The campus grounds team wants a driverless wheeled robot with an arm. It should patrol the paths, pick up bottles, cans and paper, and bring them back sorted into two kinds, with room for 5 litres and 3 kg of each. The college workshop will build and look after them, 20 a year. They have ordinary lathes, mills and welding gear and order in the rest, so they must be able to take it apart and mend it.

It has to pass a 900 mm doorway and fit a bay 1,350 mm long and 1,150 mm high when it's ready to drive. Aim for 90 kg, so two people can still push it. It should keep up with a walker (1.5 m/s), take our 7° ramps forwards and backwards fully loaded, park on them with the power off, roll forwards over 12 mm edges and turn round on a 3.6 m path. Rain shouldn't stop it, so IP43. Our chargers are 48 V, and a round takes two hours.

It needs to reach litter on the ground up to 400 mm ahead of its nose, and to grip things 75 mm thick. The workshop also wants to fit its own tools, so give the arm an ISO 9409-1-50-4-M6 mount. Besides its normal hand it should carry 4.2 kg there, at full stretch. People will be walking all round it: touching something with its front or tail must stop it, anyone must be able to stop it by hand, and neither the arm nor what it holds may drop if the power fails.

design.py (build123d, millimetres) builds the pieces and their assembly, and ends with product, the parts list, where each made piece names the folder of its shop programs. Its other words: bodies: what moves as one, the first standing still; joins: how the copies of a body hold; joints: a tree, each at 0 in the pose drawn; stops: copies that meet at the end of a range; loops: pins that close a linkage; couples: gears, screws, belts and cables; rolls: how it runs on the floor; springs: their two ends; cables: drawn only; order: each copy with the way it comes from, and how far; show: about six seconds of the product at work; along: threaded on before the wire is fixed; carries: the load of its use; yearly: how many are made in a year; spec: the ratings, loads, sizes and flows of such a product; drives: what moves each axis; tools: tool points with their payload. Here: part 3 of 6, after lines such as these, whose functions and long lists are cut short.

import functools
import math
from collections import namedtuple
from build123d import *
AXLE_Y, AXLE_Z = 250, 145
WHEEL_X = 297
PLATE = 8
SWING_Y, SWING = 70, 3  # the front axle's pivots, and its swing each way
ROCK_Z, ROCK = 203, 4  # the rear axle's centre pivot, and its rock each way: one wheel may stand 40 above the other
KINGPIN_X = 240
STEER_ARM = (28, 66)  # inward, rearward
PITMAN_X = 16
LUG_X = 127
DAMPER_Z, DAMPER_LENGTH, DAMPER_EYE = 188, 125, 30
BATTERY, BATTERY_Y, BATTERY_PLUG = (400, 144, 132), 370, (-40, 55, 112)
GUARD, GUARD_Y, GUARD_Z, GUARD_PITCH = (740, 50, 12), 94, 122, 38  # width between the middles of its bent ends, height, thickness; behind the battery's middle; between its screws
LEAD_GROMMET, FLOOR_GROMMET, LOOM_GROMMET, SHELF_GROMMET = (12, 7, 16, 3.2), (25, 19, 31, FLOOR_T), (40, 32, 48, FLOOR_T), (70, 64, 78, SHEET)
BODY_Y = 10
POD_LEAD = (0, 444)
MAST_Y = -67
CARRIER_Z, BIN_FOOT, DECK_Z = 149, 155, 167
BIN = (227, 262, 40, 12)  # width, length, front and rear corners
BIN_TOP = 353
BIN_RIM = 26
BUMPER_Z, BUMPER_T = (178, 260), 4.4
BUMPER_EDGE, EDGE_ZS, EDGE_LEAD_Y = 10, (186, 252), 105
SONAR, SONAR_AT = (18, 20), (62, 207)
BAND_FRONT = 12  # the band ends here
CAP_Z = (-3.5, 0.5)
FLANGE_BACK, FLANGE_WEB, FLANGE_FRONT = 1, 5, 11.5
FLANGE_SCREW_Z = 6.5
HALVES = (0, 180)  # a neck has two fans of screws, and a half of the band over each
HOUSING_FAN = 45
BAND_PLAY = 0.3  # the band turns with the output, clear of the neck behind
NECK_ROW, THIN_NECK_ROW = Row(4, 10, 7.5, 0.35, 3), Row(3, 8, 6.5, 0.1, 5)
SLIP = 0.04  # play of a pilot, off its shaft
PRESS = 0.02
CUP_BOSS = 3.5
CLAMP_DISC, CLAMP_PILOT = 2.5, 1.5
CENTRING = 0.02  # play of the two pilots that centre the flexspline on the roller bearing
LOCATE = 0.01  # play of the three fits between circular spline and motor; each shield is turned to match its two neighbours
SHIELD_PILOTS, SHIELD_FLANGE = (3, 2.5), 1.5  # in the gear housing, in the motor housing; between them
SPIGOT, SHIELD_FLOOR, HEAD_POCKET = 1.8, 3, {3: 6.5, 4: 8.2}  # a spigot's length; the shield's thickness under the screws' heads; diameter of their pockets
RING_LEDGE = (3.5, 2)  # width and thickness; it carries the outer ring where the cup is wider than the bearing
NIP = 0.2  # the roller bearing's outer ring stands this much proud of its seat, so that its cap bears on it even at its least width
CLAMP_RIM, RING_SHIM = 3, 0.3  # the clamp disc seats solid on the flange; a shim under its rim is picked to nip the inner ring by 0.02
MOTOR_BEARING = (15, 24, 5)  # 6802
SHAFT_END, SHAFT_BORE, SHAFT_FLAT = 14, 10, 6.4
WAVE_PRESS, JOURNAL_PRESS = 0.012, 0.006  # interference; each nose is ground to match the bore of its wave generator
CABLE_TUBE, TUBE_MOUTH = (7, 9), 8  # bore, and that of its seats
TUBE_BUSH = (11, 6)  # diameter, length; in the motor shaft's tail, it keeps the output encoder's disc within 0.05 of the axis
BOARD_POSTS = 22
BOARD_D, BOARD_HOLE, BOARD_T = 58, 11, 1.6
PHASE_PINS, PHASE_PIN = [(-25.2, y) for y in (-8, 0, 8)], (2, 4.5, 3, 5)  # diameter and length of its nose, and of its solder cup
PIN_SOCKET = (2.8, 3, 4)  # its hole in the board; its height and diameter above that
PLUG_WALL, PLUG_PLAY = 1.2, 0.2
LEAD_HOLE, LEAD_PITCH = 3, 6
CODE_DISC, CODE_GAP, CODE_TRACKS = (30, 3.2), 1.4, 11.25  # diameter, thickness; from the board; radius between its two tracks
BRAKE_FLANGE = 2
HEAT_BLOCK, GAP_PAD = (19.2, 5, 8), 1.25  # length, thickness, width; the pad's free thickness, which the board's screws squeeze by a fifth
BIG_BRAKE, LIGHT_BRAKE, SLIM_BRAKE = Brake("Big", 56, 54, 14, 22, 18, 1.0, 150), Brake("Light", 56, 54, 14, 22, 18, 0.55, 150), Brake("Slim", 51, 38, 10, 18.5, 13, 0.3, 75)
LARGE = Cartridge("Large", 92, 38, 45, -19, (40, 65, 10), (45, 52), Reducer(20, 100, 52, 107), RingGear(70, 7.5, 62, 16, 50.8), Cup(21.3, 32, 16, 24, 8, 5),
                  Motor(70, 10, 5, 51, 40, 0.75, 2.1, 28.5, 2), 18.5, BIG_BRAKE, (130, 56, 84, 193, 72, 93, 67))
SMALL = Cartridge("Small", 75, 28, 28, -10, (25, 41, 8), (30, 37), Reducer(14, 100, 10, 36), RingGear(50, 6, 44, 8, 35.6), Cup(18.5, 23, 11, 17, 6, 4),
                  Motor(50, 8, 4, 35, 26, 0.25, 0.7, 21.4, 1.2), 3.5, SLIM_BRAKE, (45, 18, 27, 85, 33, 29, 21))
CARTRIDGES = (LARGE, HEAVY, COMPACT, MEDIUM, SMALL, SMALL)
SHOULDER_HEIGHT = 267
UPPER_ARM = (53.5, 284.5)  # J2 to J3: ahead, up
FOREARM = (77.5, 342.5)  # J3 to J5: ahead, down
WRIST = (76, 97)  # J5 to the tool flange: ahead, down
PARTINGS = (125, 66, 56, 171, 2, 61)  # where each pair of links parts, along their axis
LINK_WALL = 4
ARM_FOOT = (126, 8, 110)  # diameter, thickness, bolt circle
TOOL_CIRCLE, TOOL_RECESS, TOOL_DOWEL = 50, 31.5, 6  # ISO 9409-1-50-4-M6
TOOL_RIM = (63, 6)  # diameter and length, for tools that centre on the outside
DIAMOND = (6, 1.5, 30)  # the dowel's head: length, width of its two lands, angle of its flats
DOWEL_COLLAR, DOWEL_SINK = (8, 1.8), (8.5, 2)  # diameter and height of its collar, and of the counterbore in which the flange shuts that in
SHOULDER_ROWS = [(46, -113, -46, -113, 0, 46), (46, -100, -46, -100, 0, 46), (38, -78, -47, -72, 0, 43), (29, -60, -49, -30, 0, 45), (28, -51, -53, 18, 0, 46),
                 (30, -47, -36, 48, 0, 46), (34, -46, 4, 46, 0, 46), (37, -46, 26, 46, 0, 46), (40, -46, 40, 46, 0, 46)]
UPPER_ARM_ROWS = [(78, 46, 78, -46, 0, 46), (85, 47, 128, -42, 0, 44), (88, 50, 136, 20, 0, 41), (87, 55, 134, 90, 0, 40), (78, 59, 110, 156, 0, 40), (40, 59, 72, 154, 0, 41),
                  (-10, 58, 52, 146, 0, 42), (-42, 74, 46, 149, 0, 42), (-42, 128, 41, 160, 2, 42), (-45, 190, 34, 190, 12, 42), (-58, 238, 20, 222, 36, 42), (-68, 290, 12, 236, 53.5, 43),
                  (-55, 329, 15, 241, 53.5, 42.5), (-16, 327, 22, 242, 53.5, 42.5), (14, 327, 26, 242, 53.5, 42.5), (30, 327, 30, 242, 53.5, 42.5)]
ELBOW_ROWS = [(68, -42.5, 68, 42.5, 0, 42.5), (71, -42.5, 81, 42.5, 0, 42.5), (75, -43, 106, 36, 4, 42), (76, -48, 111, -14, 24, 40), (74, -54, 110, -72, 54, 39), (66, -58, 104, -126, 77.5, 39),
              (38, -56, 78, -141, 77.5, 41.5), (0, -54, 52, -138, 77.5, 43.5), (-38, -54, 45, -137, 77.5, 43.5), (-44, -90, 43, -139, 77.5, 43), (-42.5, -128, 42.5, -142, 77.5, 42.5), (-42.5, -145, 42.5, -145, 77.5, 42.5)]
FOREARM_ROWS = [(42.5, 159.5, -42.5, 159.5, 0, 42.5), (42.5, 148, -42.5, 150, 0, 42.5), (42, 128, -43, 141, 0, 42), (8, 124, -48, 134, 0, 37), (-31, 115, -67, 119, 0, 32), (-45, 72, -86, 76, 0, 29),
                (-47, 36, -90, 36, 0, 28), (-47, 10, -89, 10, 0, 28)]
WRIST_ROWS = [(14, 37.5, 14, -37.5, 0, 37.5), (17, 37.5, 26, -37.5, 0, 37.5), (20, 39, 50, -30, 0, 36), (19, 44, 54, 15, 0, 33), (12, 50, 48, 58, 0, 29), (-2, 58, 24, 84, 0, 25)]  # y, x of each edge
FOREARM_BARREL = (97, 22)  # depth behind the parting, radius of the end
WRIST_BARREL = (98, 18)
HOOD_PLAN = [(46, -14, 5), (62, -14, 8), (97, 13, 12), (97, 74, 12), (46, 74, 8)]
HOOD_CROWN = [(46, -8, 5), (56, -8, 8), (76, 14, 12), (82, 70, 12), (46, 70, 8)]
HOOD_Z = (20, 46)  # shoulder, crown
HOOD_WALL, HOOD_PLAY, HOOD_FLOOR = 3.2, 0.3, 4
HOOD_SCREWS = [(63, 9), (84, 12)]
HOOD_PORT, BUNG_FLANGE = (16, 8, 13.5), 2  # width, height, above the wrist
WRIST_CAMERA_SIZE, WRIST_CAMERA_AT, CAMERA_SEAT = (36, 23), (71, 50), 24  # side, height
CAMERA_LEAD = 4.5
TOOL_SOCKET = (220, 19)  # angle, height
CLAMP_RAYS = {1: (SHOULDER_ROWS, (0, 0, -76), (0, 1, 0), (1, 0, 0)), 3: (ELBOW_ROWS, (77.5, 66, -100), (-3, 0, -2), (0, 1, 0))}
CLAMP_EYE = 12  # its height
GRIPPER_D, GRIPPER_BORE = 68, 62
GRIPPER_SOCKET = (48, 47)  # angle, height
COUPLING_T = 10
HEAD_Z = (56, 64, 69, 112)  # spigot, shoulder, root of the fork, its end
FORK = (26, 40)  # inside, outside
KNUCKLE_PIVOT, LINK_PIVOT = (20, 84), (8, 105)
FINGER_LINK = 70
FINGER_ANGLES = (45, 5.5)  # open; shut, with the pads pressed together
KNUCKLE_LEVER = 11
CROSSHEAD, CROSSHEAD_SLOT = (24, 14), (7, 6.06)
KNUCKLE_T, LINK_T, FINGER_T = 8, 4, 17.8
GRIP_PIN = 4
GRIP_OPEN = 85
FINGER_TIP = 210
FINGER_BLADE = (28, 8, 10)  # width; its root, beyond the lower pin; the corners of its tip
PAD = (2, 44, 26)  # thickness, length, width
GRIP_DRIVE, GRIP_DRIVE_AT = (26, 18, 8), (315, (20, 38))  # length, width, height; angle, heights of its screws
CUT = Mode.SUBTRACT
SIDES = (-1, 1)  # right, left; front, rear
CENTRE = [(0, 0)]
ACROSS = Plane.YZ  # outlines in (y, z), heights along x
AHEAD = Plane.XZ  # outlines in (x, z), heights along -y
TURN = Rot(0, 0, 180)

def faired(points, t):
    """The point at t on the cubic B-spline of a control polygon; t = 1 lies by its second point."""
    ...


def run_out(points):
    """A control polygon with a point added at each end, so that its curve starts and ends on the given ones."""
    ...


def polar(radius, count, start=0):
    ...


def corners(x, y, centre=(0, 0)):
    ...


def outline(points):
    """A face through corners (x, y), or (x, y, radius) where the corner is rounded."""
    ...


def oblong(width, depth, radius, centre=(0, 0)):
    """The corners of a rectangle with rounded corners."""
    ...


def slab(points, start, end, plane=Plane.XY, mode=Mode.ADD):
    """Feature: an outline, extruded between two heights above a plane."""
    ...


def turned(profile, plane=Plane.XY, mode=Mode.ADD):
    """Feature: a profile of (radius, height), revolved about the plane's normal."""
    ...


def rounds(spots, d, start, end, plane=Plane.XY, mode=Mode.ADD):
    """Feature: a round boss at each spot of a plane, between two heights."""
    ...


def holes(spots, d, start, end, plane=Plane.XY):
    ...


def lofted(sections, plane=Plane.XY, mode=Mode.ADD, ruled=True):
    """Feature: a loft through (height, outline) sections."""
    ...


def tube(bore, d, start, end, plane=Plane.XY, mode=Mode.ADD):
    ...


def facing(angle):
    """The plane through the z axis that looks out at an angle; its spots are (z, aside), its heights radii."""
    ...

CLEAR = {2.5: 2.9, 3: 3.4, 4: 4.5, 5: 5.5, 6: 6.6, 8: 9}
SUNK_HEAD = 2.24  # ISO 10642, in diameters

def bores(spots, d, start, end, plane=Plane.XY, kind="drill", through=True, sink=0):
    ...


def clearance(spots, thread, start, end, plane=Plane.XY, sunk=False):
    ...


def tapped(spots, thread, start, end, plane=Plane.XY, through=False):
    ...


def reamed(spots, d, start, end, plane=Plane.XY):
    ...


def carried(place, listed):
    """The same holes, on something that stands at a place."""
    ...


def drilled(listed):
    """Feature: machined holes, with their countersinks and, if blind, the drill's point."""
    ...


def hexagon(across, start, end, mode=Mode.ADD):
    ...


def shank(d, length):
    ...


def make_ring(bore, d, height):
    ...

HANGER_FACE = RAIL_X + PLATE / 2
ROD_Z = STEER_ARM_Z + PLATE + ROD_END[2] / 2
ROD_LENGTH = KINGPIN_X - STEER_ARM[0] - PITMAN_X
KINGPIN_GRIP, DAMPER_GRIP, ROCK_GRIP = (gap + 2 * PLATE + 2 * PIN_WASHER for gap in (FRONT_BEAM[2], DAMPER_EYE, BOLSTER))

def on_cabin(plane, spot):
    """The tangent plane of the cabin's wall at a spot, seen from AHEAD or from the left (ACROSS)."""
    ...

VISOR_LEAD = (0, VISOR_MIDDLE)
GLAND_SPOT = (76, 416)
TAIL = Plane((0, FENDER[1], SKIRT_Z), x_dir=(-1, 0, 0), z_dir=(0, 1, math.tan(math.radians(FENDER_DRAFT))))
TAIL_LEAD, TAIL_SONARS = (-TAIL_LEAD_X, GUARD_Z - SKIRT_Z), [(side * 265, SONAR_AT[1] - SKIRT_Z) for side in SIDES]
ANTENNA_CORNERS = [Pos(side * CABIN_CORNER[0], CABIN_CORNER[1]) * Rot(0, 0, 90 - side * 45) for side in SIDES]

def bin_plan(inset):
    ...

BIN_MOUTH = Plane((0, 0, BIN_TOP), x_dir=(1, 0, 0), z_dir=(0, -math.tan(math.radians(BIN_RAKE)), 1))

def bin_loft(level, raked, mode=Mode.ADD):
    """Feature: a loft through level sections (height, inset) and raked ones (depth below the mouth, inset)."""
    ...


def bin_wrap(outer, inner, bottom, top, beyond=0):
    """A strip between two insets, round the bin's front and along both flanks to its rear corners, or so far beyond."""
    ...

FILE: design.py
@functools.cache
def make_bin_liner():
    with BuildPart() as liner:
        bin_loft([(BIN_FOOT + 14, BIN_RIM + 3)], [(1, BIN_RIM + 0.5)])
        slab(bin_plan(BIN_RIM - 3), -2, 0, BIN_MOUTH)
        bin_loft([(BIN_FOOT + 16, BIN_RIM + 4.8)], [(-1, BIN_RIM + 2.3)], CUT)
        holes(corners(24, 36), 6, BIN_FOOT, BIN_FOOT + 20)  # drains
        slab(oblong(70, 18, 8, (0, BIN_TOP - 50)), -BIN[1], BIN[1], AHEAD, CUT)  # finger holds
    return liner.part


SONAR_FACE = BIN[1] / 2 + 10


@functools.cache
def make_left_bumper():
    with BuildPart() as bumper:
        add(bin_wrap(-BUMPER_T, 0, *BUMPER_Z))
        lofted([(BIN[1] / 2 - 3, oblong(46, 34, 12, SONAR_AT)), (SONAR_FACE, oblong(36, 25, 10, SONAR_AT))], AHEAD)
        slab(bin_plan(0), *BUMPER_Z, mode=CUT)
        holes([SONAR_AT], SONAR[0] + 0.2, 100, BIN[1], AHEAD)
    return bumper.part


def make_right_bumper():
    with BuildPart() as bumper:
        mirror(make_left_bumper(), Plane.YZ)
    return bumper.part


@functools.cache
def make_bumper_edge():
    return bin_wrap(0, BUMPER_EDGE, -BUMPER_EDGE / 2, BUMPER_EDGE / 2)


# ---------------------------------------------------------------- Joint cartridges

def neck_row(j, z):
    """The screws at a height, and the radius of the seat that they enter."""
    return (NECK_ROW, j.seat / 2) if z > 0 else (j.row, j.bore / 2)


def neck_angles(j, z):
    """The gaps between the fans face the limb, where no driver would reach."""
    each_way = neck_row(j, z)[0].fan // 2
    return [half + n / each_way * (j.fan if z > 0 else HOUSING_FAN) for half in HALVES for n in range(-each_way, each_way + 1)]


def neck_holes(j, z):
    row, seat = neck_row(j, z)
    return [h for a in neck_angles(j, z) for h in bores([(z, 0)], CLEAR[row.thread], j.neck / 2 - BAND_PLAY * (z < 0), seat - 0.5, facing(a), sink=row.thread * SUNK_HEAD + 2 * row.sunk)]


def neck_threads(j, z):
    row, seat = neck_row(j, z)
    return [h for a in neck_angles(j, z) for h in tapped([(z, 0)], row.thread, seat, seat - row.tapped, facing(a))]


def band_threads(j):
    return [h for a in HALVES for h in tapped([(FLANGE_SCREW_Z, 0)], 3, j.neck / 2, j.seat / 2 - 0.5, facing(a - j.fan / 2), through=True)]


def cap_spots(j):
    return polar(j.d / 2 - 9.5, 8, 22.5)


def motor_spots(j):
    return polar(j.bore / 2 - 3, 4, 45)


def cap_holes(j):
    return clearance(cap_spots(j), 3, CAP_Z[1], CAP_Z[0], sunk=True)


def cup_spots(j):
    return polar(j.cup.circle / 2, j.cup.screws)


def spline_spots(j):
    return polar(j.spline.circle / 2, j.spline.screws, 180 / j.spline.screws)


def cup_holes(j):
    return clearance(cup_spots(j), j.cup.thread, j.cup_z - CUP_BOSS, j.cup_z)


def spline_holes(j):
    return bores(spline_spots(j), j.spline.thread + 0.5, j.spline_back, j.spline_z)


def motor_screw_holes(j):
    return clearance(motor_spots(j), 2.5, j.motor_z - j.collar, j.motor_z)


def gear_housing_holes(j):
    return (tapped(cap_spots(j), 3, CAP_Z[0] - NIP, CAP_Z[0] - 7) + tapped(spline_spots(j), j.spline.thread, j.spline_z, j.spline_z + 2 * j.spline.thread + 1)
            + tapped(motor_spots(j), 2.5, j.gear_z, j.gear_z + 6.5) * (not j.stacked) + neck_threads(j, j.screw_z))


@functools.cache
def make_gear_housing(j):
    r, ring, room = (j.bore - SLIP) / 2, j.bearing[1] / 2, j.spline.teeth / 2 + 1.2
    spline, floor = ((j.spline.spigot + LOCATE) / 2, j.spline_z + SPIGOT + 0.5) if j.stacked else ((j.spline.d + LOCATE) / 2, j.spline_z)
    lip, under = ring - RING_LEDGE[0], j.bearing_z - RING_LEDGE[1]
    ledge = [(room, under - 2), (room - 2, under), (lip, under), (lip, j.bearing_z)] if room > ring else [(room, j.bearing_z)]
    with BuildPart() as housing:
        turned([(ring + 0.5, CAP_Z[0] - NIP), (r, CAP_Z[0] - NIP), (r, j.edge - 4), (j.rim, j.edge - 5), (j.rim, j.gear_z), (spline + 0.3, j.gear_z), (spline, j.gear_z + 0.3),
                (spline, floor), (room, floor), *ledge, (ring, j.bearing_z), (ring, CAP_Z[0] - NIP - 0.5)])
        drilled(gear_housing_holes(j))
    return housing.part


@functools.cache
def make_bearing_cap(j):
    """Clamps the outer ring, holds the seal, and is the shoulder on which the cartridge stops in its link."""
    with BuildPart() as cap:
        turned([(j.seal[1] / 2, CAP_Z[0]), (j.neck / 2 - 1, CAP_Z[0]), (j.neck / 2 - 1, CAP_Z[1]), (j.seal[1] / 2 + 0.4, CAP_Z[1]), (j.seal[1] / 2, CAP_Z[1] - 0.7)])
        drilled(cap_holes(j))
    return cap.part


def output_flange_holes(j):
    return tapped(cup_spots(j), j.cup.thread, j.bearing_z + CLAMP_PILOT, j.bearing_z + 11.5) + neck_threads(j, FLANGE_SCREW_Z)


@functools.cache
def make_output_flange(j):
    r, hub, bore = (j.seat - SLIP) / 2, j.bearing[0] / 2, CABLE_TUBE[1] / 2
    end = j.bearing_z + CLAMP_PILOT
    with BuildPart() as flange:
        turned([(bore, end), (hub - 0.5, end), (hub, end + 0.5), (hub, CAP_Z[0]), (j.seal[0] / 2 - 0.3, CAP_Z[0]), (j.seal[0] / 2, CAP_Z[0] + 0.6), (j.seal[0] / 2, FLANGE_BACK),
                (r, FLANGE_BACK), (r, FLANGE_FRONT - 0.7), (r - 0.7, FLANGE_FRONT), (r - 12, FLANGE_FRONT), (r - 12, FLANGE_WEB), (bore + 0.5, FLANGE_WEB), (bore, FLANGE_WEB - 0.5)])
        drilled(output_flange_holes(j))
    return flange.part


def clamp_disc_holes(j):
    return clearance(cup_spots(j), j.cup.thread, j.bearing_z + CLAMP_PILOT, j.cup_z)


@functools.cache
def make_clamp_disc(j):
    """Lies solid between flexspline and flange, where screws of class 12.9 at full torque grip with 1.3 times the joint's peak. One pilot enters the inner ring and the other the flexspline."""
    r, pilot, bore = j.bearing[0] / 2 + CLAMP_RIM, (j.cup.bore - CENTRING) / 2, CABLE_TUBE[1] / 2 + 0.1
    spigot, top, rim = (j.bearing[0] - CENTRING) / 2, j.bearing_z + CLAMP_PILOT, j.bearing_z - RING_SHIM
    with BuildPart() as disc:
        turned([(bore, top), (spigot - 0.3, top), (spigot, top - 0.3), (spigot, rim), (r, rim), (r, j.cup_z), (pilot, j.cup_z), (pilot, j.cup_z - 1.7), (pilot - 0.3, j.cup_z - 2), (bore, j.cup_z - 2)])
        drilled(clamp_disc_holes(j))
    return disc.part


def make_ring_shim(j):
    return make_ring(j.bearing[0] + 0.1, j.bearing[0] + 2 * CLAMP_RIM, RING_SHIM)


def tube_mouths(j):
    return [h for z, inward in ((j.end_z, 2), (FLANGE_WEB, -2)) for h in bores(CENTRE, CABLE_TUBE[0], z, z + inward, sink=TUBE_MOUTH)]


@functools.cache
def make_cable_tube(j):
    """Turns with the output: it keeps the cable off the motor shaft and carries the output encoder's disc. It is ground for its bush, and its mouths are eased for the wires."""
    with BuildPart() as guard:
        tube(CABLE_TUBE[0], CABLE_TUBE[1] - SLIP, j.end_z, FLANGE_WEB)
        drilled(tube_mouths(j))
    return guard.part


def shield_holes(j):
    if j.stacked:
        return clearance(spline_spots(j), j.spline.thread, j.spline_back, j.spline_back - SHIELD_FLOOR) + tapped(motor_spots(j), 2.5, j.motor_z, j.spline_back, through=True)
    return clearance(motor_spots(j), 2.5, j.motor_z, j.gear_z)


def shield_recess(j):
    """Room for the winding, between the bearing's hub and the rear pilot: its two diameters, its mouth and its floor."""
    return MOTOR_BEARING[1] + 6, j.motor.d - 2.4, j.journal_zs[0], j.stack_z + j.motor.overhang + 0.5


def shield_profile(j):
    front, back, seat, rim = j.spline.d / 2, (j.motor.d + SLIP - LOCATE) / 2, MOTOR_BEARING[1] / 2, j.rim
    nose, tail, (_, room, end, _) = j.shield_z + 1, j.motor_z - SHIELD_PILOTS[1], shield_recess(j)
    hub = [(seat + 0.3, end), (seat, end + 0.3), (seat, j.shield_z), (seat - 1.2, j.shield_z)]
    if j.stacked:
        spigot = (j.spline.spigot + LOCATE) / 2
        return [(seat - 1.2, nose), (spigot, nose), (spigot, j.spline_back - 0.3), (spigot + 0.3, j.spline_back), (rim, j.spline_back), (rim, j.motor_z), (back, j.motor_z), (back, end + 0.3), (back - 0.3, end), *hub]
    return [(seat - 1.2, nose), (front - 0.3, nose), (front, nose - 0.3), (front, j.gear_z), (rim, j.gear_z), (rim, j.motor_z), (back, j.motor_z), (back, tail + 0.3), (back - 0.3, tail),
            (room / 2, tail), (room / 2, end), *hub]


@functools.cache
def make_motor_shield(j):
    with BuildPart() as shield:
        turned(shield_profile(j))
        tube(*shield_recess(j), mode=CUT)
        if j.stacked:
            holes(spline_spots(j), HEAD_POCKET[j.spline.thread], j.journal_zs[0], j.spline_back - SHIELD_FLOOR)
        drilled(shield_holes(j))
    return shield.part


def lead_spots(j):
    """Each of the motor's leads leaves its housing straight behind the winding, clear of all that turns."""
    return [(-j.motor.leads, LEAD_PITCH * n) for n in (-1, 0, 1)]


def motor_housing_holes(j):
    return (clearance(motor_spots(j), 2.5, j.motor_z, j.motor_z - j.collar) + tapped(polar(BOARD_POSTS, 3), 2.5, j.back_z, j.wall_z, through=True)
            + bores(lead_spots(j), LEAD_HOLE, j.back_z, j.wall_z, sink=LEAD_HOLE + 0.6))


@functools.cache
def make_motor_housing(j):
    bore, seat, shoulder = (j.motor.d + SLIP) / 2, MOTOR_BEARING[1] / 2, j.stack_z - j.motor.stack
    rim, tail, step = j.rim, min(j.motor.d / 2 + 2, j.bore / 2 - 5.5), j.motor_z - j.collar
    with BuildPart() as housing:
        turned([(bore + 0.3, j.motor_z), (rim, j.motor_z), (rim, step), (tail, step), (tail, j.back_z), (seat - 3, j.back_z),
                (seat - 3, j.shim_z), (seat, j.shim_z), (seat, j.wall_z - 0.3), (seat + 0.3, j.wall_z), (bore - 1.2, j.wall_z), (bore - 1.2, shoulder), (bore, shoulder), (bore, j.motor_z - 0.3)])
        drilled(motor_housing_holes(j))
    return housing.part


def shaft_flats(j):
    """From and to: the flat for the wave generator's set screw, and that for the brake disc."""
    return [(j.spline_z, j.spline_z + 5), (j.code_z, j.back_z - 1.5)]


def shaft_seats(j):
    """Diameter, from and to: the seats of the wave generator and of both bearings, which are ground in one holding."""
    journal = MOTOR_BEARING[0] + JOURNAL_PRESS
    return [(SHAFT_END + WAVE_PRESS, j.spline_back, j.spline_z + 5), (journal, j.journal_zs[0], j.spline_back), (journal, j.back_z, j.wall_z + 1)]

def shaft_profile(j, to_grind=0):
    (wave, _, nose), (journal, front, _), (_, _, rear) = [(d / 2 + to_grind, *ends) for d, *ends in shaft_seats(j)]
    end, rotor, bush = (SHAFT_END - 0.03) / 2, (j.motor.bore - SLIP) / 2, TUBE_BUSH[0] / 2
    tail, stop = j.code_z, j.stack_z - j.motor.stack - 1
    return [(SHAFT_BORE / 2, nose), (wave - 0.3, nose), (wave, nose - 0.3), (wave, j.spline_back), (journal, j.spline_back), (journal, front), (8.8, front), (8.8, front - 0.8), (rotor - 0.3, front - 0.8), (rotor, front - 1.1),
            (rotor, stop), (rotor + 1, stop), (rotor + 1, rear + 0.8), (8.8, rear + 0.8), (8.8, rear), (journal, rear), (journal, j.back_z + 0.5), (end, j.back_z - 0.5), (end, tail + 0.3), (end - 0.3, tail),
            (bush + 0.3, tail), (bush, tail + 0.3), (bush, tail + TUBE_BUSH[1]), (SHAFT_BORE / 2, tail + TUBE_BUSH[1])]


@functools.cache
def make_motor_shaft(j):
    """The wave generator is pressed onto its nose, with the tail on the anvil, so that the set screw cannot shift it."""
    with BuildPart() as shaft:
        turned(shaft_profile(j))
        for start, finish in shaft_flats(j):
            slab(oblong(2, 10, 0, (SHAFT_FLAT + 1, 0)), start, finish, mode=CUT)
    return shaft.part


BAND_ARC = 179
BAND_GAP = 0.4  # to each link


@functools.cache
def make_band(j):
    """Half of the silver band that hides the two rows of screws."""
    with BuildPart() as band:
        section = [(j.neck / 2, j.edge + BAND_GAP), (j.d / 2, j.edge + BAND_GAP), (j.d / 2, BAND_FRONT - BAND_GAP), (j.neck / 2, BAND_FRONT - BAND_GAP)]
        revolve(Plane.XZ.rotated((0, 0, -BAND_ARC / 2)) * outline(section), Axis.Z, BAND_ARC)
        holes([(FLANGE_SCREW_Z, 0)], CLEAR[3], 0, j.d, facing(-j.fan / 2))
    return band.part


# Bought parts of a cartridge. The reducer's fine teeth are drawn as smooth faces.
@functools.cache
def make_circular_spline(j):
    with BuildPart() as ring:
        tube(j.spline.teeth + 0.1, j.spline.d, j.spline_back, j.spline_z)
        if j.stacked:
            tube(j.spline.teeth + 1, j.spline.spigot, j.spline_back - SPIGOT, j.spline_z + SPIGOT)
        drilled(spline_holes(j))
    return ring.part


@functools.cache
def make_flexspline(j):
    r, boss, z = j.spline.teeth / 2 - 0.1, j.cup.boss / 2, j.cup_z
    with BuildPart() as cup:
        turned([(j.cup.bore / 2, z), (boss, z), (boss, z - 0.6), (r - 1.5, z - 0.6), (r, z - 2), (r, j.spline_back), (r - 0.7, j.spline_back), (r - 0.7, z - 2.3), (r - 1.8, z - 1.2), (boss, z - 1.2),
                (boss, z - CUP_BOSS), (j.cup.bore / 2, z - CUP_BOSS)])
        drilled(cup_holes(j))
    return cup.part


def set_screw_hole(j):
    return tapped([(j.spline_z + 2.5, 0)], 3, 11, 6, facing(0), through=True)


@functools.cache
def make_wave_generator(j):
    with BuildPart() as plug:
        tube(SHAFT_END, j.spline.teeth - 1.7, j.spline_back, j.spline_z)
        tube(SHAFT_END, 22, j.spline_z, j.spline_z + 5)
        drilled(set_screw_hole(j))
    return plug.part


@functools.cache
def make_stator(j):
    with BuildPart() as stator:
        tube(j.motor.gap, j.motor.d, j.stack_z - j.motor.stack, j.stack_z)
        tube(j.motor.gap + 2.6, j.motor.d - 3.6, j.wall_z + 0.5, j.stack_z + j.motor.overhang)
    return stator.part


@functools.cache
def make_rotor(j):
    with BuildPart() as rotor:
        tube(j.motor.bore, j.motor.gap - 1.2, j.stack_z - j.motor.stack - 1, j.stack_z + 1)
    return rotor.part


@functools.cache
def make_lip_seal(j):
    inner, outer = j.seal[0] / 2, j.seal[1] / 2
    with BuildPart() as seal:
        turned([(outer, CAP_Z[1]), (outer, CAP_Z[0] + 0.2), (outer - 1.2, CAP_Z[0] + 0.2), (outer - 1.2, CAP_Z[1] - 1.2), (inner + 1.2, CAP_Z[1] - 1.2), (inner + 0.7, CAP_Z[0] + 1), (inner, CAP_Z[0] + 1), (inner, CAP_Z[0] + 1.6), (inner + 0.6, CAP_Z[1])])
    return seal.part


def brake_disc_d(size):
    return min(size.coil - 6, 37)


@functools.cache
def make_brake_body(size):
    with BuildPart() as brake:
        tube(16, size.d, -BRAKE_FLANGE, 0)
        tube(16, size.coil, -size.length, -BRAKE_FLANGE)
        tube(0, brake_disc_d(size) + 1, -5.1, -BRAKE_FLANGE, mode=CUT)
        holes(polar(BOARD_POSTS, 3), 2.7, -BRAKE_FLANGE, 0)
        holes(polar(BOARD_POSTS + 3, 3), 12.5, -size.length, -BRAKE_FLANGE)
        slab(oblong(size.d, size.d, 0, (-size.flat - size.d / 2, 0)), -size.length, 0, mode=CUT)
    return brake.part


@functools.cache
def make_brake_disc(size):
    with BuildPart() as disc:
        tube(SHAFT_END, brake_disc_d(size), -5, -BRAKE_FLANGE - 0.1)
        slab(oblong(2, 8, 0, (SHAFT_FLAT + 1.02, 0)), -5, -BRAKE_FLANGE - 0.1)
    return disc.part


@functools.cache
def make_motor_plug(size):
    """A trough that keeps the motor's leads off the brake, with their pins in its head. The leads are laid in, soldered and potted."""
    (x, y), (_, _, cup, head) = PHASE_PINS[-1], PHASE_PIN
    face, inner, outer, half = PIN_SOCKET[1] + PLUG_PLAY - BRAKE_FLANGE - size.post, -size.flat - PLUG_PLAY, x - cup, y + cup
    with BuildPart() as housing:
        slab(oblong(inner - outer, 2 * half, 1, ((inner + outer) / 2, 0)), face, 0)
        slab(oblong(2 * (inner - outer - PLUG_WALL), 2 * (half - PLUG_WALL), 0.5, (outer, 0)), face + head, 0, mode=CUT)
        holes(PHASE_PINS, cup + 0.1, face, face + head)
        if size is not SLIM_BRAKE:  # two cheeks locate the heat block, and lead it in
            flank, foot = HEAT_BLOCK[0] / 2 + PLUG_PLAY, -size.length - 2 * PLUG_PLAY
            for side in SIDES:
                slab([(side * y, z) for y, z in ((flank, foot), (flank, face + 1), (flank + 0.4, face), (half, face), (half, foot))], inner - 1, inner + HEAT_BLOCK[2] / 2, ACROSS)
    return housing.part


def heat_way(thickness):
    """Fills the room under the bridge, from the brake's flat to 1 short of the encoder's disc."""
    length, _, width = HEAT_BLOCK
    with BuildPart() as piece:
        slab(oblong(width, length, 0, (width / 2 - BIG_BRAKE.flat, 0)), 0, thickness)
        holes(CENTRE, CODE_DISC[0] + 2, 0, thickness)
    return piece.part


@functools.cache
def make_heat_block():
    return heat_way(HEAT_BLOCK[1])


@functools.cache
def make_thermal_pad():
    return heat_way(GAP_PAD)


@functools.cache
def make_phase_pin():
    d, length, cup, head = PHASE_PIN
    with BuildPart() as pin:
        turned([(0, head), (cup / 2, head), (cup / 2, 0), (d / 2, 0), *shank(d, length)])
    return pin.part


@functools.cache
def make_phase_socket():
    hole, height, d = PIN_SOCKET
    with BuildPart() as socket:
        tube(PHASE_PIN[0], d, 0, height)
        tube(PHASE_PIN[0], hole - 0.1, -BOARD_T, 0)
    return socket.part


def code_disc_hole(bore):
    return tapped([(CODE_DISC[1] / 2, 0)], 2, CODE_DISC[0] / 2, bore / 2 - 0.5, facing(0), through=True)


def code_screw_seat(z, tip):
    return Location(facing(0)) * Pos(z + CODE_DISC[1] / 2, 0, tip + 4)


@functools.cache
def make_code_disc(bore):
    """Set to its gap with a feeler and held by a set screw, so that board, brake and motor come off again."""
    with BuildPart() as disc:
        tube(bore, CODE_DISC[0], 0, CODE_DISC[1])
        drilled(code_disc_hole(bore))
    return disc.part


@functools.cache
def make_board_post(height):  # hexagon standoff M2.5 with a stud of 6
    with BuildPart() as post:
        hexagon(5, 0, height)
        rounds(CENTRE, 2.5, -6, 0)
        holes(CENTRE, 2.5, height - 7, height)
    return post.part


@functools.cache
def make_drive_board():
    with BuildPart() as board:
        tube(BOARD_HOLE, BOARD_D, 0, BOARD_T)
        holes(polar(BOARD_POSTS, 3), 2.7, 0, BOARD_T)
        holes(PHASE_PINS, PIN_SOCKET[0], 0, BOARD_T)
    return board.part


# ---------------------------------------------------------------- Links of the arm

def joint_plane(origin, along, x_dir=(1, 0, 0)):
    return Plane(origin, x_dir=x_dir, z_dir=along)


BACKWARD, LEFT, UPWARD, DOWNWARD = (-1, 0, 0), (0, 1, 0), (0, 0, 1), (0, 0, -1)
# Each cartridge's plane in the link that holds it, and in the link that it turns
HOLDS = [joint_plane((0, 0, SHOULDER_HEIGHT - PARTINGS[0]), UPWARD), joint_plane((0, PARTINGS[1], 0), LEFT), joint_plane((UPPER_ARM[0], PARTINGS[2], UPPER_ARM[1]), LEFT),
         joint_plane((FOREARM[0], 0, -PARTINGS[3]), DOWNWARD, BACKWARD), joint_plane((0, PARTINGS[4], 0), LEFT, BACKWARD), joint_plane((WRIST[0], 0, -PARTINGS[5]), DOWNWARD, (-1, -1, 0))]
TURNS = [joint_plane((0, 0, -PARTINGS[0]), UPWARD, LEFT), joint_plane((0, PARTINGS[1], 0), LEFT), joint_plane((0, PARTINGS[2], 0), LEFT, (4, 0, 3)),
         joint_plane((0, 0, FOREARM[1] - PARTINGS[3]), DOWNWARD), joint_plane((0, PARTINGS[4], 0), LEFT, UPWARD), Plane.XY]
WRIST_TOP = WRIST_BARREL[0] - PARTINGS[5]
TOOL_FACE = WRIST[1] - PARTINGS[5]


def flowing(rows, wall=0.0):
    """A limb as one loft of ellipses between two faired edges; with a wall, the room inside it."""
    rows, wires = run_out(rows), []
    steps = range(3, 3 * len(rows) - 5)

    def ellipse(t):
        y0, z0, y1, z1, x, half = faired(rows, t)
        return [Vector(x + u * half, (y0 + y1 + v * (y1 - y0)) / 2, (z0 + z1 + v * (z1 - z0)) / 2) for u, v in polar(1, 24, 45)]

    for step in steps:
        here, after = ellipse(step / 3), ellipse(step / 3 + 0.001)
        inward = [here[k - 12] - p for k, p in enumerate(here)]
        if step in steps[1:-1]:
            square = [(after[k] - p).cross(here[k - 23] - here[k - 1]) for k, p in enumerate(here)]
            inward = [n * math.copysign(1, n.dot(across)) for n, across in zip(square, inward)]
        wires.append(Wire([Edge.make_spline([p + n.normalized() * wall for p, n in zip(here, inward)], periodic=True, parameters=list(range(25)))]))
    return Solid.make_loft(wires)


def necks(k, stock):
    """Features: the necks of link k, over one cartridge's flange and round the next one's housing; with stock, as they are cast."""
    j = CARTRIDGES[k - 1]
    seat, neck, face, lead = j.seat / 2 - stock, j.neck / 2, FLANGE_BACK - stock, 0.5
    turned([(seat, face + lead), (seat + lead, face), (neck, face), (neck, BAND_FRONT + 0.1), (j.seat / 2 + 2, BAND_FRONT + 6), (j.seat / 2 - 3, BAND_FRONT + 2.5),
            (j.seat / 2 - 3, FLANGE_FRONT), (seat, FLANGE_FRONT)], TURNS[k - 1])
    j = CARTRIDGES[k]
    seat, neck, face = j.bore / 2 - stock, j.neck / 2 - BAND_PLAY + stock, CAP_Z[0] + stock
    turned([(seat, face - lead), (seat + lead, face), (neck, face), (neck, j.edge + 0.2), (neck - stock, j.edge - 0.1), (j.bore / 2 + 2, j.edge - 6), (seat, j.edge - 4 + stock)], HOLDS[k])
    if j.bore > j.seat and not stock:  # this bore runs on into the barrel, past the motor's screws; there it only gives room, and need not clean up
        holes(CENTRE, j.bore, j.bore_z, j.edge, HOLDS[k])


@functools.cache
def clamp_seat(k):
    """The tangent plane of link k under the outer lead's clamp, with x along the lead."""
    rows, inside, out, along = CLAMP_RAYS[k]
    point, normal = max(flowing(rows).find_intersection_points(Axis(inside, out)), key=lambda hit: hit[0].dot(Vector(out)))
    return Plane(point, x_dir=Vector(along) - normal * normal.dot(Vector(along)), z_dir=normal)


def link_holes(k):
    inner, outer = CARTRIDGES[k - 1], CARTRIDGES[k]
    listed = carried(Location(TURNS[k - 1]), neck_holes(inner, FLANGE_SCREW_Z) + band_threads(inner)) + carried(Location(HOLDS[k]), neck_holes(outer, outer.screw_z))
    if k in CLAMP_RAYS:
        listed += tapped(CENTRE, 4, 0, -LINK_WALL - 0.5, clamp_seat(k), through=True)
    return listed + tapped(HOOD_SCREWS, 3, WRIST_TOP, WRIST_TOP - LINK_WALL, through=True) * (k == 5)


def barrel(k, size, wall, mode):
    """Feature: the round-ended barrel about cartridge k, or the room in it."""
    r, (depth, radius) = SMALL.d / 2 - wall, size
    turned([(0, SMALL.edge), (r, SMALL.edge), (r, wall - depth, radius - wall), (0, wall - depth)], HOLDS[k], mode)


def cast_link(k, rows, stock, end=None, lying=Plane.XY):
    """A hollow sand casting; without stock, as it is bored and drilled."""
    with BuildPart() as link:
        for wall, mode in ((0, Mode.ADD), (LINK_WALL, CUT)):
            add(lying * flowing(rows, wall), mode=mode)
            if end:
                barrel(k, end, wall, mode)
        necks(k, stock)
        if not stock:
            drilled(link_holes(k))
    return link.part


def make_shoulder(stock=0):
    return cast_link(1, SHOULDER_ROWS, stock)


def make_upper_arm(stock=0):
    return cast_link(2, UPPER_ARM_ROWS, stock)


def make_elbow(stock=0):
    return cast_link(3, ELBOW_ROWS, stock)


def make_forearm(stock=0):
    return cast_link(4, FOREARM_ROWS, stock, FOREARM_BARREL)


WRIST_LYING = Plane((0, 0, 0), x_dir=DOWNWARD, z_dir=(1, 0, 0))


def make_wrist(stock=0):
    return cast_link(5, WRIST_ROWS, stock, WRIST_BARREL, WRIST_LYING)


FOOT_SPOTS = polar(ARM_FOOT[2] / 2, 6)
FOOT_HOLES = clearance(FOOT_SPOTS, 5, ARM_FOOT[1], 0)
ARM_BASE_HOLES = clearance(FOOT_SPOTS, 5, 0, ARM_FOOT[1]) + carried(Location(HOLDS[0]), neck_holes(LARGE, LARGE.screw_z))


def make_arm_base():
    seat, top, edge = LARGE.seat / 2, HOLDS[0].origin.Z + CAP_Z[0], HOLDS[0].origin.Z + LARGE.edge
    with BuildPart() as base:
        turned([(seat, 0), (ARM_FOOT[0] / 2, 0), (ARM_FOOT[0] / 2, ARM_FOOT[1]), (LARGE.d / 2, ARM_FOOT[1], 3), (LARGE.d / 2, edge), (LARGE.neck / 2 - BAND_PLAY, edge), (LARGE.neck / 2 - BAND_PLAY, top), (seat + 0.5, top), (seat, top - 0.5)])
        drilled(ARM_BASE_HOLES)
    return base.part


TOOL_SPOTS = polar(TOOL_CIRCLE / 2, 4, 45)
DOWEL_SPOT = [(TOOL_CIRCLE / 2, 0)]
TOOL_SOCKET_HOLE = tapped([(TOOL_SOCKET[1], 0)], 8, SMALL.d / 2, 28, facing(TOOL_SOCKET[0]), through=True)
TOOL_FLANGE_HOLES = (neck_holes(SMALL, FLANGE_SCREW_Z) + band_threads(SMALL) + TOOL_SOCKET_HOLE
                     + tapped(TOOL_SPOTS, 6, TOOL_FACE, TOOL_FACE - 10, through=True) + reamed(DOWEL_SPOT, TOOL_DOWEL, TOOL_FACE, TOOL_FACE - 10))


def make_tool_flange():
    """Its face is that of ISO 9409-1-50-4-M6."""
    seat, r, rim, step = SMALL.seat / 2, SMALL.d / 2, TOOL_RIM[0] / 2, TOOL_FACE - TOOL_RIM[1]
    with BuildPart() as flange:
        turned([(seat, FLANGE_BACK + 0.5), (seat + 0.5, FLANGE_BACK), (SMALL.neck / 2, FLANGE_BACK), (SMALL.neck / 2, BAND_FRONT), (r - 0.6, BAND_FRONT), (r, BAND_FRONT + 0.6), (r, step - 1.5), (r - 1.5, step), (rim, step), (rim, TOOL_FACE - 0.5), (rim - 0.5, TOOL_FACE),
                (TOOL_RECESS / 2 + 0.5, TOOL_FACE), (TOOL_RECESS / 2, TOOL_FACE - 0.5), (TOOL_RECESS / 2, TOOL_FACE - 10), (seat - 2.5, TOOL_FACE - 10), (seat - 2.5, FLANGE_FRONT), (seat, FLANGE_FRONT)])
        drilled(TOOL_FLANGE_HOLES)
    return flange.part


@functools.cache
def make_tool_socket(d):
    """A round M8 socket with its plug."""
    with BuildPart() as socket:
        turned([(2.2, -5), (4, -5), (4, 0), (d / 2, 0), (d / 2, 7), (d / 2 - 1.5, 9), (2.2, 9)])
    return socket.part


@functools.cache
def make_lead_clamp():
    with BuildPart() as clamp:
        turned([(0, 6), (3.5, 6), (3.5, 0.4), (2, 0.4), *shank(4, LINK_WALL + 1)])
        tube(11, 15, -4, 4, ACROSS.shift_origin((0, 0, CLAMP_EYE)))
    return clamp.part


WRIST_LAMP = Plane((80, 84, WRIST_TOP + 18), x_dir=LEFT, z_dir=(0.5, 0, -0.866))
LAMP_DUCT = (72, 60, WRIST_TOP + 35)
LAMP_SEAT, LAMP_WELL, DUCT_DEPTH = (16.3, 8), (11, 20), 15  # diameter and depth of each; behind the lamp its lead turns in the well, which the duct meets square
HOOD_LEAD = (16, WRIST_TOP + 14)
CAMERA_SPOTS = [(side * 10, 0) for side in SIDES]


def hood_wall(k):
    """The outside of the hood from its k-th corner to the next, about the middle of its foot."""
    start, end = (Vector(*HOOD_PLAN[n][:2], WRIST_TOP) for n in (k, k + 1))
    return Plane((start + end) / 2, x_dir=end - start, z_dir=(end - start).cross(Vector(0, 0, 1)))


HOOD_BEVEL, HOOD_BACK = hood_wall(1), hood_wall(-1)
CAP_SCREWS = [(HOOD_BEVEL, (-15, 5)), (HOOD_BACK, (-8, CAMERA_SEAT + HOOD_FLOOR))]
HOOD_WAY = Pos(HOOD_BACK.origin.X, *HOOD_LEAD) * Rot(0, -90, 0)


def hood_inside(points, inset, height):
    with BuildSketch(Plane.XY.offset(WRIST_TOP + height), mode=Mode.PRIVATE) as plan:
        add(outline(points))
        offset(amount=-inset)
    return plan.sketch.face()


def port_outline(grow):
    width, height, z = HOOD_PORT
    return oblong(width + 2 * grow, height + 2 * grow, height / 2 + grow - 0.1, (0, z))


def make_hood_base():
    """Holds the camera beside the wrist, looking down past the gripper. The camera is bedded in sealant behind a kerb."""
    z, (x, y), side = WRIST_TOP, WRIST_CAMERA_AT, WRIST_CAMERA_SIZE[0] + 2 * HOOD_PLAY
    inset, floor, seat = HOOD_WALL + HOOD_PLAY, z + HOOD_FLOOR, z + CAMERA_SEAT
    back, kerb = HOOD_BACK.origin.X + inset, y - side / 2 - HOOD_WALL
    with BuildPart() as base:
        extrude(hood_inside(HOOD_PLAN, inset, 0), 2 * HOOD_FLOOR, dir=(0, 0, 1))
        slab(oblong(100, 100, 0, (x, kerb - 50)), floor, seat, mode=CUT)
        slab([(back, kerb), (x + 14, kerb), (x + 14, y + 7, 3), (back, y + 7)], z, seat + HOOD_FLOOR)  # bridge over the camera
        slab(oblong(side, side, 4, WRIST_CAMERA_AT), z, seat, mode=CUT)
        slab(oblong(22, 14, 3, (x - 4, z + 15)), -kerb - 2 * HOOD_WALL, -kerb, AHEAD, CUT)  # way for the plugs
        slab(oblong(7, 8, 1, (back + 6, HOOD_LEAD[0])), floor, HOOD_LEAD[1] - CAMERA_LEAD / 2)  # saddle for the tie that relieves the lead
        slab(oblong(3, 10, 0, (back + 6, HOOD_LEAD[0])), floor + 2, floor + 4, mode=CUT)
        for wall, spot in CAP_SCREWS:
            slab(oblong(8, 2 * HOOD_FLOOR, 0, spot), -15, -inset, wall)
            holes([spot], 2.3, -14, 0, wall)
        holes(HOOD_SCREWS, CLEAR[3], z, floor)
        holes([(x + u, y + v) for u, v in CAMERA_SPOTS], CLEAR[3], seat, seat + HOOD_FLOOR)
    return base.part


def make_wrist_hood():
    """A closed cap over base, camera and plugs, with a lamp at its end. A bung shuts its service port, and a grommet the lead's hole."""
    z, (shoulder, crown) = WRIST_TOP, HOOD_Z
    with BuildPart() as hood:
        lofted([(z, HOOD_PLAN), (z + shoulder, HOOD_PLAN), (z + crown, HOOD_CROWN)])
        fillet(hood.edges().filter_by_position(Axis.Z, z + shoulder - 0.1, z + shoulder + 0.1), 8)
        fillet(hood.edges().group_by(Axis.Z)[0], 2)
        fillet(hood.edges().group_by(Axis.Z)[-1], 4)
        lofted([(-30, oblong(34, 30, 3, (-4, 0))), (0, oblong(34, 26, 3, (-4, 0)))], WRIST_LAMP)
        fillet(hood.edges(Select.NEW), 2)
        loft([hood_inside(points, HOOD_WALL, height) for points, height in ((HOOD_PLAN, 0), (HOOD_PLAN, shoulder), (HOOD_CROWN, crown - HOOD_WALL))], ruled=True, mode=CUT)
        slab(port_outline(0), -2 * HOOD_WALL, 0, HOOD_BEVEL, CUT)
        holes(CENTRE, LEAD_GROMMET[0], -HOOD_WALL, 0, Plane(HOOD_WAY))
        for d, depth in (LAMP_SEAT, LAMP_WELL):
            holes(CENTRE, d, -depth, 0, WRIST_LAMP)
        duct = WRIST_LAMP.from_local_coords((0, 0, -DUCT_DEPTH)) - LAMP_DUCT
        holes(CENTRE, 5, 0, duct.length, Plane(LAMP_DUCT, z_dir=duct))
        for wall, spot in CAP_SCREWS:
            holes([spot], 3.2, -HOOD_WALL, 0, wall)
    return hood.part


def make_port_bung():
    with BuildPart() as bung:
        lofted([(0, port_outline(BUNG_FLANGE)), (1, port_outline(BUNG_FLANGE - 1))])
        slab(port_outline(0), -HOOD_WALL, 0)
        lofted([(-HOOD_WALL - 2, port_outline(-0.5)), (-HOOD_WALL, port_outline(0.8))])
    return bung.part


WRIST_CAMERA_THREADS = tapped(CAMERA_SPOTS, 3, 0, -5)


def make_wrist_camera():
    side, height = WRIST_CAMERA_SIZE
    with BuildPart() as camera:
        slab(oblong(side, side, 4), -height, 0)
        rounds([(-9, 9), (9, 9)], 11, -height - 2, -height)
        drilled(WRIST_CAMERA_THREADS)
    return camera.part


# ---------------------------------------------------------------- Gripper

FINGER_SWING = FINGER_ANGLES[0] - FINGER_ANGLES[1]
REACH_X, REACH_Z = (FINGER_LINK * f(math.radians(FINGER_ANGLES[0])) for f in (math.sin, math.cos))
LEVER_X, LEVER_Z = (KNUCKLE_LEVER * f(math.radians(FINGER_SWING / 2)) for f in (math.cos, math.sin))
RUNNING_PIN, TIGHT_PIN = GRIP_PIN + 0.05, GRIP_PIN - PRESS
CASE_ANGLES = (20, 110, 200, 290)
CASE_ROWS = (COUPLING_T / 2, HEAD_Z[0] + 3.5)
CASE_SCREW_HOLES = [h for z in CASE_ROWS for a in CASE_ANGLES for h in clearance([(z, 0)], 3, GRIPPER_D / 2, GRIPPER_BORE / 2 - 0.5, facing(a))]
GRIPPER_SOCKET_HOLE = tapped([(GRIPPER_SOCKET[1], 0)], 8, GRIPPER_D / 2, GRIPPER_BORE / 2 - 1, facing(GRIPPER_SOCKET[0]), through=True)
COUPLING_SCREW_HOLES = clearance(TOOL_SPOTS, 6, COUPLING_T, 0)
GRIP_MOTOR_SPOTS = corners(12, 8)
GRIP_MOTOR_HOLES = clearance(GRIP_MOTOR_SPOTS, 3, HEAD_Z[2], HEAD_Z[0])
GRIP_MOTOR_THREADS = tapped(GRIP_MOTOR_SPOTS, 3, HEAD_Z[0], HEAD_Z[0] - 8)
GRIP_PIVOTS = [(side * x, z) for x, z in (KNUCKLE_PIVOT, LINK_PIVOT) for side in (1, -1)]
GRIP_DRIVE_SPOTS = [(z, 0) for z in GRIP_DRIVE_AT[1]]
GRIP_DRIVE_FACE = math.sqrt(GRIPPER_BORE ** 2 - GRIP_DRIVE[1] ** 2) / 2
GRIP_DRIVE_HOLES = clearance(GRIP_DRIVE_SPOTS, 3, GRIPPER_D / 2, GRIPPER_BORE / 2 - 0.5, facing(GRIP_DRIVE_AT[0]))
GRIP_DRIVE_THREADS = tapped(GRIP_DRIVE_SPOTS, 3, GRIPPER_BORE / 2, GRIPPER_BORE / 2 - 6.5)


def case_threads(z):
    return [h for a in CASE_ANGLES for h in tapped([(z, 0)], 3, GRIPPER_BORE / 2, GRIPPER_BORE / 2 - 6, facing(a))]


COUPLING_HOLES = COUPLING_SCREW_HOLES + reamed(DOWEL_SPOT, TOOL_DOWEL - PRESS, COUPLING_T, 0) + case_threads(CASE_ROWS[0])
HEAD_HOLES = GRIP_MOTOR_HOLES + case_threads(CASE_ROWS[1]) + reamed(GRIP_PIVOTS, TIGHT_PIN, FORK[1] / 2, -FORK[1] / 2, AHEAD)


def make_gripper_coupling():
    """Mates with ISO 9409-1-50-4-M6."""
    pilot, r = (TOOL_RECESS - SLIP) / 2, (GRIPPER_BORE - SLIP) / 2
    with BuildPart() as coupling:
        turned([(10, -4), (pilot - 0.5, -4), (pilot, -3.5), (pilot, 0), (r, 0), (r, COUPLING_T - 0.5), (r - 0.5, COUPLING_T), (10, COUPLING_T)])
        drilled(COUPLING_HOLES)
        holes(DOWEL_SPOT, DOWEL_SINK[0], 0, DOWEL_SINK[1])
    return coupling.part


def make_tool_dowel():
    """A diamond pin, pressed in with its lands along the bolt circle: it clocks the coupling, and leaves the centring to the pilot."""
    length, land, angle = DIAMOND
    r, slope = (TOOL_DOWEL - CENTRING) / 2, math.tan(math.radians(angle))
    tip = math.sqrt(r ** 2 - land ** 2 / 4) + land / 2 / slope
    collar = Plane.XY.offset(-DOWEL_COLLAR[1])
    with BuildPart() as pin:
        turned([(0, -length), (r - 0.6, -length), (r, 1.2 - length), (r, 0), (0, 0)], collar)
        slab([(tip * slope, 0), (0, tip), (-tip * slope, 0), (0, -tip)], -length, 0, collar, Mode.INTERSECT)
        rounds(CENTRE, DOWEL_COLLAR[0], 0, DOWEL_COLLAR[1], collar)
        rounds(CENTRE, TOOL_DOWEL, 0, COUPLING_T - DOWEL_SINK[1])
        chamfer(pin.edges().sort_by(Axis.Z)[-1], 0.6)
    return pin.part


def make_gripper_case():
    with BuildPart() as case:
        tube(GRIPPER_BORE, GRIPPER_D, 0, HEAD_Z[1])
        chamfer(case.edges().filter_by(GeomType.CIRCLE), 0.4)
        drilled(CASE_SCREW_HOLES + GRIP_DRIVE_HOLES + GRIPPER_SOCKET_HOLE)
    return case.part


HEAD_PROFILE = [(4, HEAD_Z[0]), (GRIPPER_BORE / 2 - 0.5, HEAD_Z[0]), ((GRIPPER_BORE - SLIP) / 2, HEAD_Z[0] + 0.5), ((GRIPPER_BORE - SLIP) / 2, HEAD_Z[1]), (GRIPPER_D / 2, HEAD_Z[1]),
                (GRIPPER_D / 2, HEAD_Z[3] - 8), (GRIPPER_D / 2 - 6, HEAD_Z[3]), (4, HEAD_Z[3])]


def make_gripper_head():
    with BuildPart() as head:
        turned(HEAD_PROFILE)
        slab(oblong(80, FORK[0], 0), HEAD_Z[2], HEAD_Z[3], mode=CUT)
        for side in SIDES:
            slab(oblong(80, 20, 0, (0, side * (FORK[1] / 2 + 10))), HEAD_Z[2], HEAD_Z[3], mode=CUT)
        drilled(HEAD_HOLES)
    return head.part


def make_gripper_motor():
    with BuildPart() as motor:
        rounds(CENTRE, 38, 18, HEAD_Z[0])
        holes(CENTRE, 6.05, HEAD_Z[0] - 12, HEAD_Z[0])
        drilled(GRIP_MOTOR_THREADS)
    return motor.part


def make_gripper_drive():
    """Stands on two bosses against the inside of the case."""
    with BuildPart() as drive:
        slab(oblong(*GRIP_DRIVE[:2], 1, (sum(GRIP_DRIVE_AT[1]) / 2 + 1, 0)), GRIP_DRIVE_FACE - 0.5 - GRIP_DRIVE[2], GRIP_DRIVE_FACE - 0.5)
        rounds(GRIP_DRIVE_SPOTS, 6, GRIP_DRIVE_FACE - 1, math.sqrt(GRIPPER_BORE ** 2 - 6 ** 2) / 2)
        drilled(GRIP_DRIVE_THREADS)
    return drive.part


SPINDLE_END = 97


def make_gripper_spindle():
    with BuildPart() as spindle:
        rounds(CENTRE, 6, HEAD_Z[0] - 11.9, SPINDLE_END)
    return spindle.part


CROSSHEAD_T = FORK[0] - 0.1
CROSSHEAD_THREAD = tapped([(0, CROSSHEAD_T / 2)], 6, -CROSSHEAD[1] / 2, CROSSHEAD[1] / 2, AHEAD, through=True)


def make_crosshead():
    """The spindle's nut. It slides between the cheeks, and its slots rock the knuckles."""
    with BuildPart() as crosshead:
        slab(oblong(*CROSSHEAD, 0), 0, CROSSHEAD_T)
        for side in SIDES:
            slab(oblong(2 * CROSSHEAD_SLOT[0], CROSSHEAD_SLOT[1], 0, (side * CROSSHEAD[0] / 2, 0)), 0, CROSSHEAD_T, mode=CUT)
        drilled(CROSSHEAD_THREAD)
    return crosshead.part


LINK_EYES = [(0, 0), (0, FINGER_LINK)]
KNUCKLE_HOLES = reamed(LINK_EYES, RUNNING_PIN, KNUCKLE_T, 0)
FINGER_LINK_HOLES = reamed(LINK_EYES[:1], RUNNING_PIN, LINK_T, 0) + reamed(LINK_EYES[1:], TIGHT_PIN, LINK_T, 0)


@functools.cache
def make_finger_knuckle():
    lever = 180 + sum(FINGER_ANGLES) / 2
    with BuildPart() as knuckle:
        with BuildSketch():
            with Locations((0, FINGER_LINK / 2)):
                SlotCenterToCenter(FINGER_LINK, 9, rotation=90)
            Polygon((0, -4.4), (KNUCKLE_LEVER, -0.4), (KNUCKLE_LEVER, 0.4), (0, 4.4), align=None, rotation=lever)
            with Locations(*polar(KNUCKLE_LEVER, 1, lever)):
                Circle(3)
            offset(amount=1.6)
            offset(amount=-1.6)
        extrude(amount=KNUCKLE_T)
        drilled(KNUCKLE_HOLES)
    return knuckle.part


@functools.cache
def make_finger_link():
    with BuildPart() as link:
        with BuildSketch():
            with Locations((0, FINGER_LINK / 2)):
                SlotCenterToCenter(FINGER_LINK, 9, rotation=90)
        extrude(amount=LINK_T)
        drilled(FINGER_LINK_HOLES)
    return link.part


def make_knuckle_spacer():
    return make_ring(GRIP_PIN + 0.2, 8, FINGER_T / 2)


def make_link_spacer():
    return make_ring(GRIP_PIN + 0.2, 8, FINGER_T)


# The finger is drawn about its lower pin
FINGER_AT = (LINK_PIVOT[0] + REACH_X, LINK_PIVOT[1] + REACH_Z)
FINGER_EYE = (KNUCKLE_PIVOT[0] - LINK_PIVOT[0], KNUCKLE_PIVOT[1] - LINK_PIVOT[1])
FINGER_FACE, FINGER_END = GRIP_OPEN / 2 + PAD[0] - FINGER_AT[0], FINGER_TIP - FINGER_AT[1]
FINGER_OUTLINE = [(FINGER_FACE, FINGER_END), (FINGER_FACE, 2, 5), (-3, -6, 6), (FINGER_EYE[0] - 4, FINGER_EYE[1] - 5, 4), (FINGER_EYE[0] + 7, FINGER_EYE[1] - 5, 4), (9, 4, 20), (9, 34, 40), (FINGER_FACE + 5, FINGER_END, 3)]
FINGER_SLOT = (KNUCKLE_T + 0.2, FINGER_EYE[1] + 6.5)  # width, floor
BLADE_Z = ((FINGER_T - FINGER_BLADE[0]) / 2, (FINGER_T + FINGER_BLADE[0]) / 2)
FINGER_HOLES = reamed(CENTRE, RUNNING_PIN, *BLADE_Z[::-1]) + reamed([FINGER_EYE], TIGHT_PIN, *BLADE_Z[::-1])


@functools.cache
def make_finger():
    (_, root, tip), top = FINGER_BLADE, FINGER_EYE[1] - 10
    with BuildPart() as finger:
        slab(FINGER_OUTLINE, *BLADE_Z)
        slab([(top, 0), (root, 0), (root, BLADE_Z[0]), (FINGER_END, BLADE_Z[0], tip), (FINGER_END, BLADE_Z[1], tip), (root, BLADE_Z[1]), (root, FINGER_T), (top, FINGER_T)], -30, 30, ACROSS, Mode.INTERSECT)
        slab(oblong(60, 20, 0, (0, FINGER_SLOT[1] - 10)), (FINGER_T - FINGER_SLOT[0]) / 2, (FINGER_T + FINGER_SLOT[0]) / 2, mode=CUT)
        drilled(FINGER_HOLES)
    return finger.part


@functools.cache
def make_finger_pad():
    with BuildPart() as pad:
        slab(oblong(PAD[2], PAD[1], FINGER_BLADE[2]), 0, PAD[0])
    return pad.part


# ---------------------------------------------------------------- Places

BODY = Pos(0, BODY_Y)
ENDS = [BODY, BODY * TURN]  # front and left; rear and right
GLAND = BODY * Location(on_cabin(AHEAD, GLAND_SPOT))

LAMP_WAYS = [end * Location(on_cabin(*wall)) for wall in ((AHEAD, VISOR_LEAD), (ACROSS, POD_LEAD)) for end in ENDS]
MAST_AT = BODY * Pos(0, MAST_Y)
ANTENNAS = [BODY * corner for corner in ANTENNA_CORNERS]
WHEELS = [Pos(side * WHEEL_X, end * AXLE_Y, AXLE_Z) * Rot(0, 90 * side, 0) for end in SIDES for side in SIDES]
DAMPERS = [Pos(side * (LUG_X - DAMPER_EYE / 2), -AXLE_Y, DAMPER_Z) * Rot(0, 0, 90 - 90 * side) for side in SIDES]
DAMPER_PINS = [at * Pos(0, 0, z) * Rot(0, -90, 0) for z in (0, DAMPER_LENGTH) for at in DAMPERS]
CHEEK_X = (DAMPER_EYE + PLATE) / 2
SWINGS = [Pos(side * HANGER_FACE, -SWING_Y, AXLE_Z) * Rot(0, 90 * side, 0) for side in SIDES]
FRONT, REAR = Pos(0, -AXLE_Y), Pos(0, AXLE_Y)
KINGPINS = [FRONT * Pos(side * KINGPIN_X, 0, AXLE_Z) for side in SIDES]
ROCK_PIN = REAR * Pos(0, 0, ROCK_Z) * Rot(-90, 0, 0)
PINS = [(at, grip) for places, grip in ((KINGPINS, KINGPIN_GRIP), (DAMPER_PINS, DAMPER_GRIP), ([ROCK_PIN], ROCK_GRIP)) for at in places]  # shoulder screws in double shear
RODS = [FRONT * Pos(side * (PITMAN_X + ROD_LENGTH / 2), STEER_ARM[1], ROD_Z) * Rot(90, 90 * side, 0) for side in SIDES]
TRAY = Pos(0, BATTERY_Y)
GUARD_AT = TRAY * Pos(0, GUARD_Y + GUARD[2] / 2, GUARD_Z)
DOOR = BODY * Location(TAIL)
TAIL_WAY = DOOR * Pos(*TAIL_LEAD)
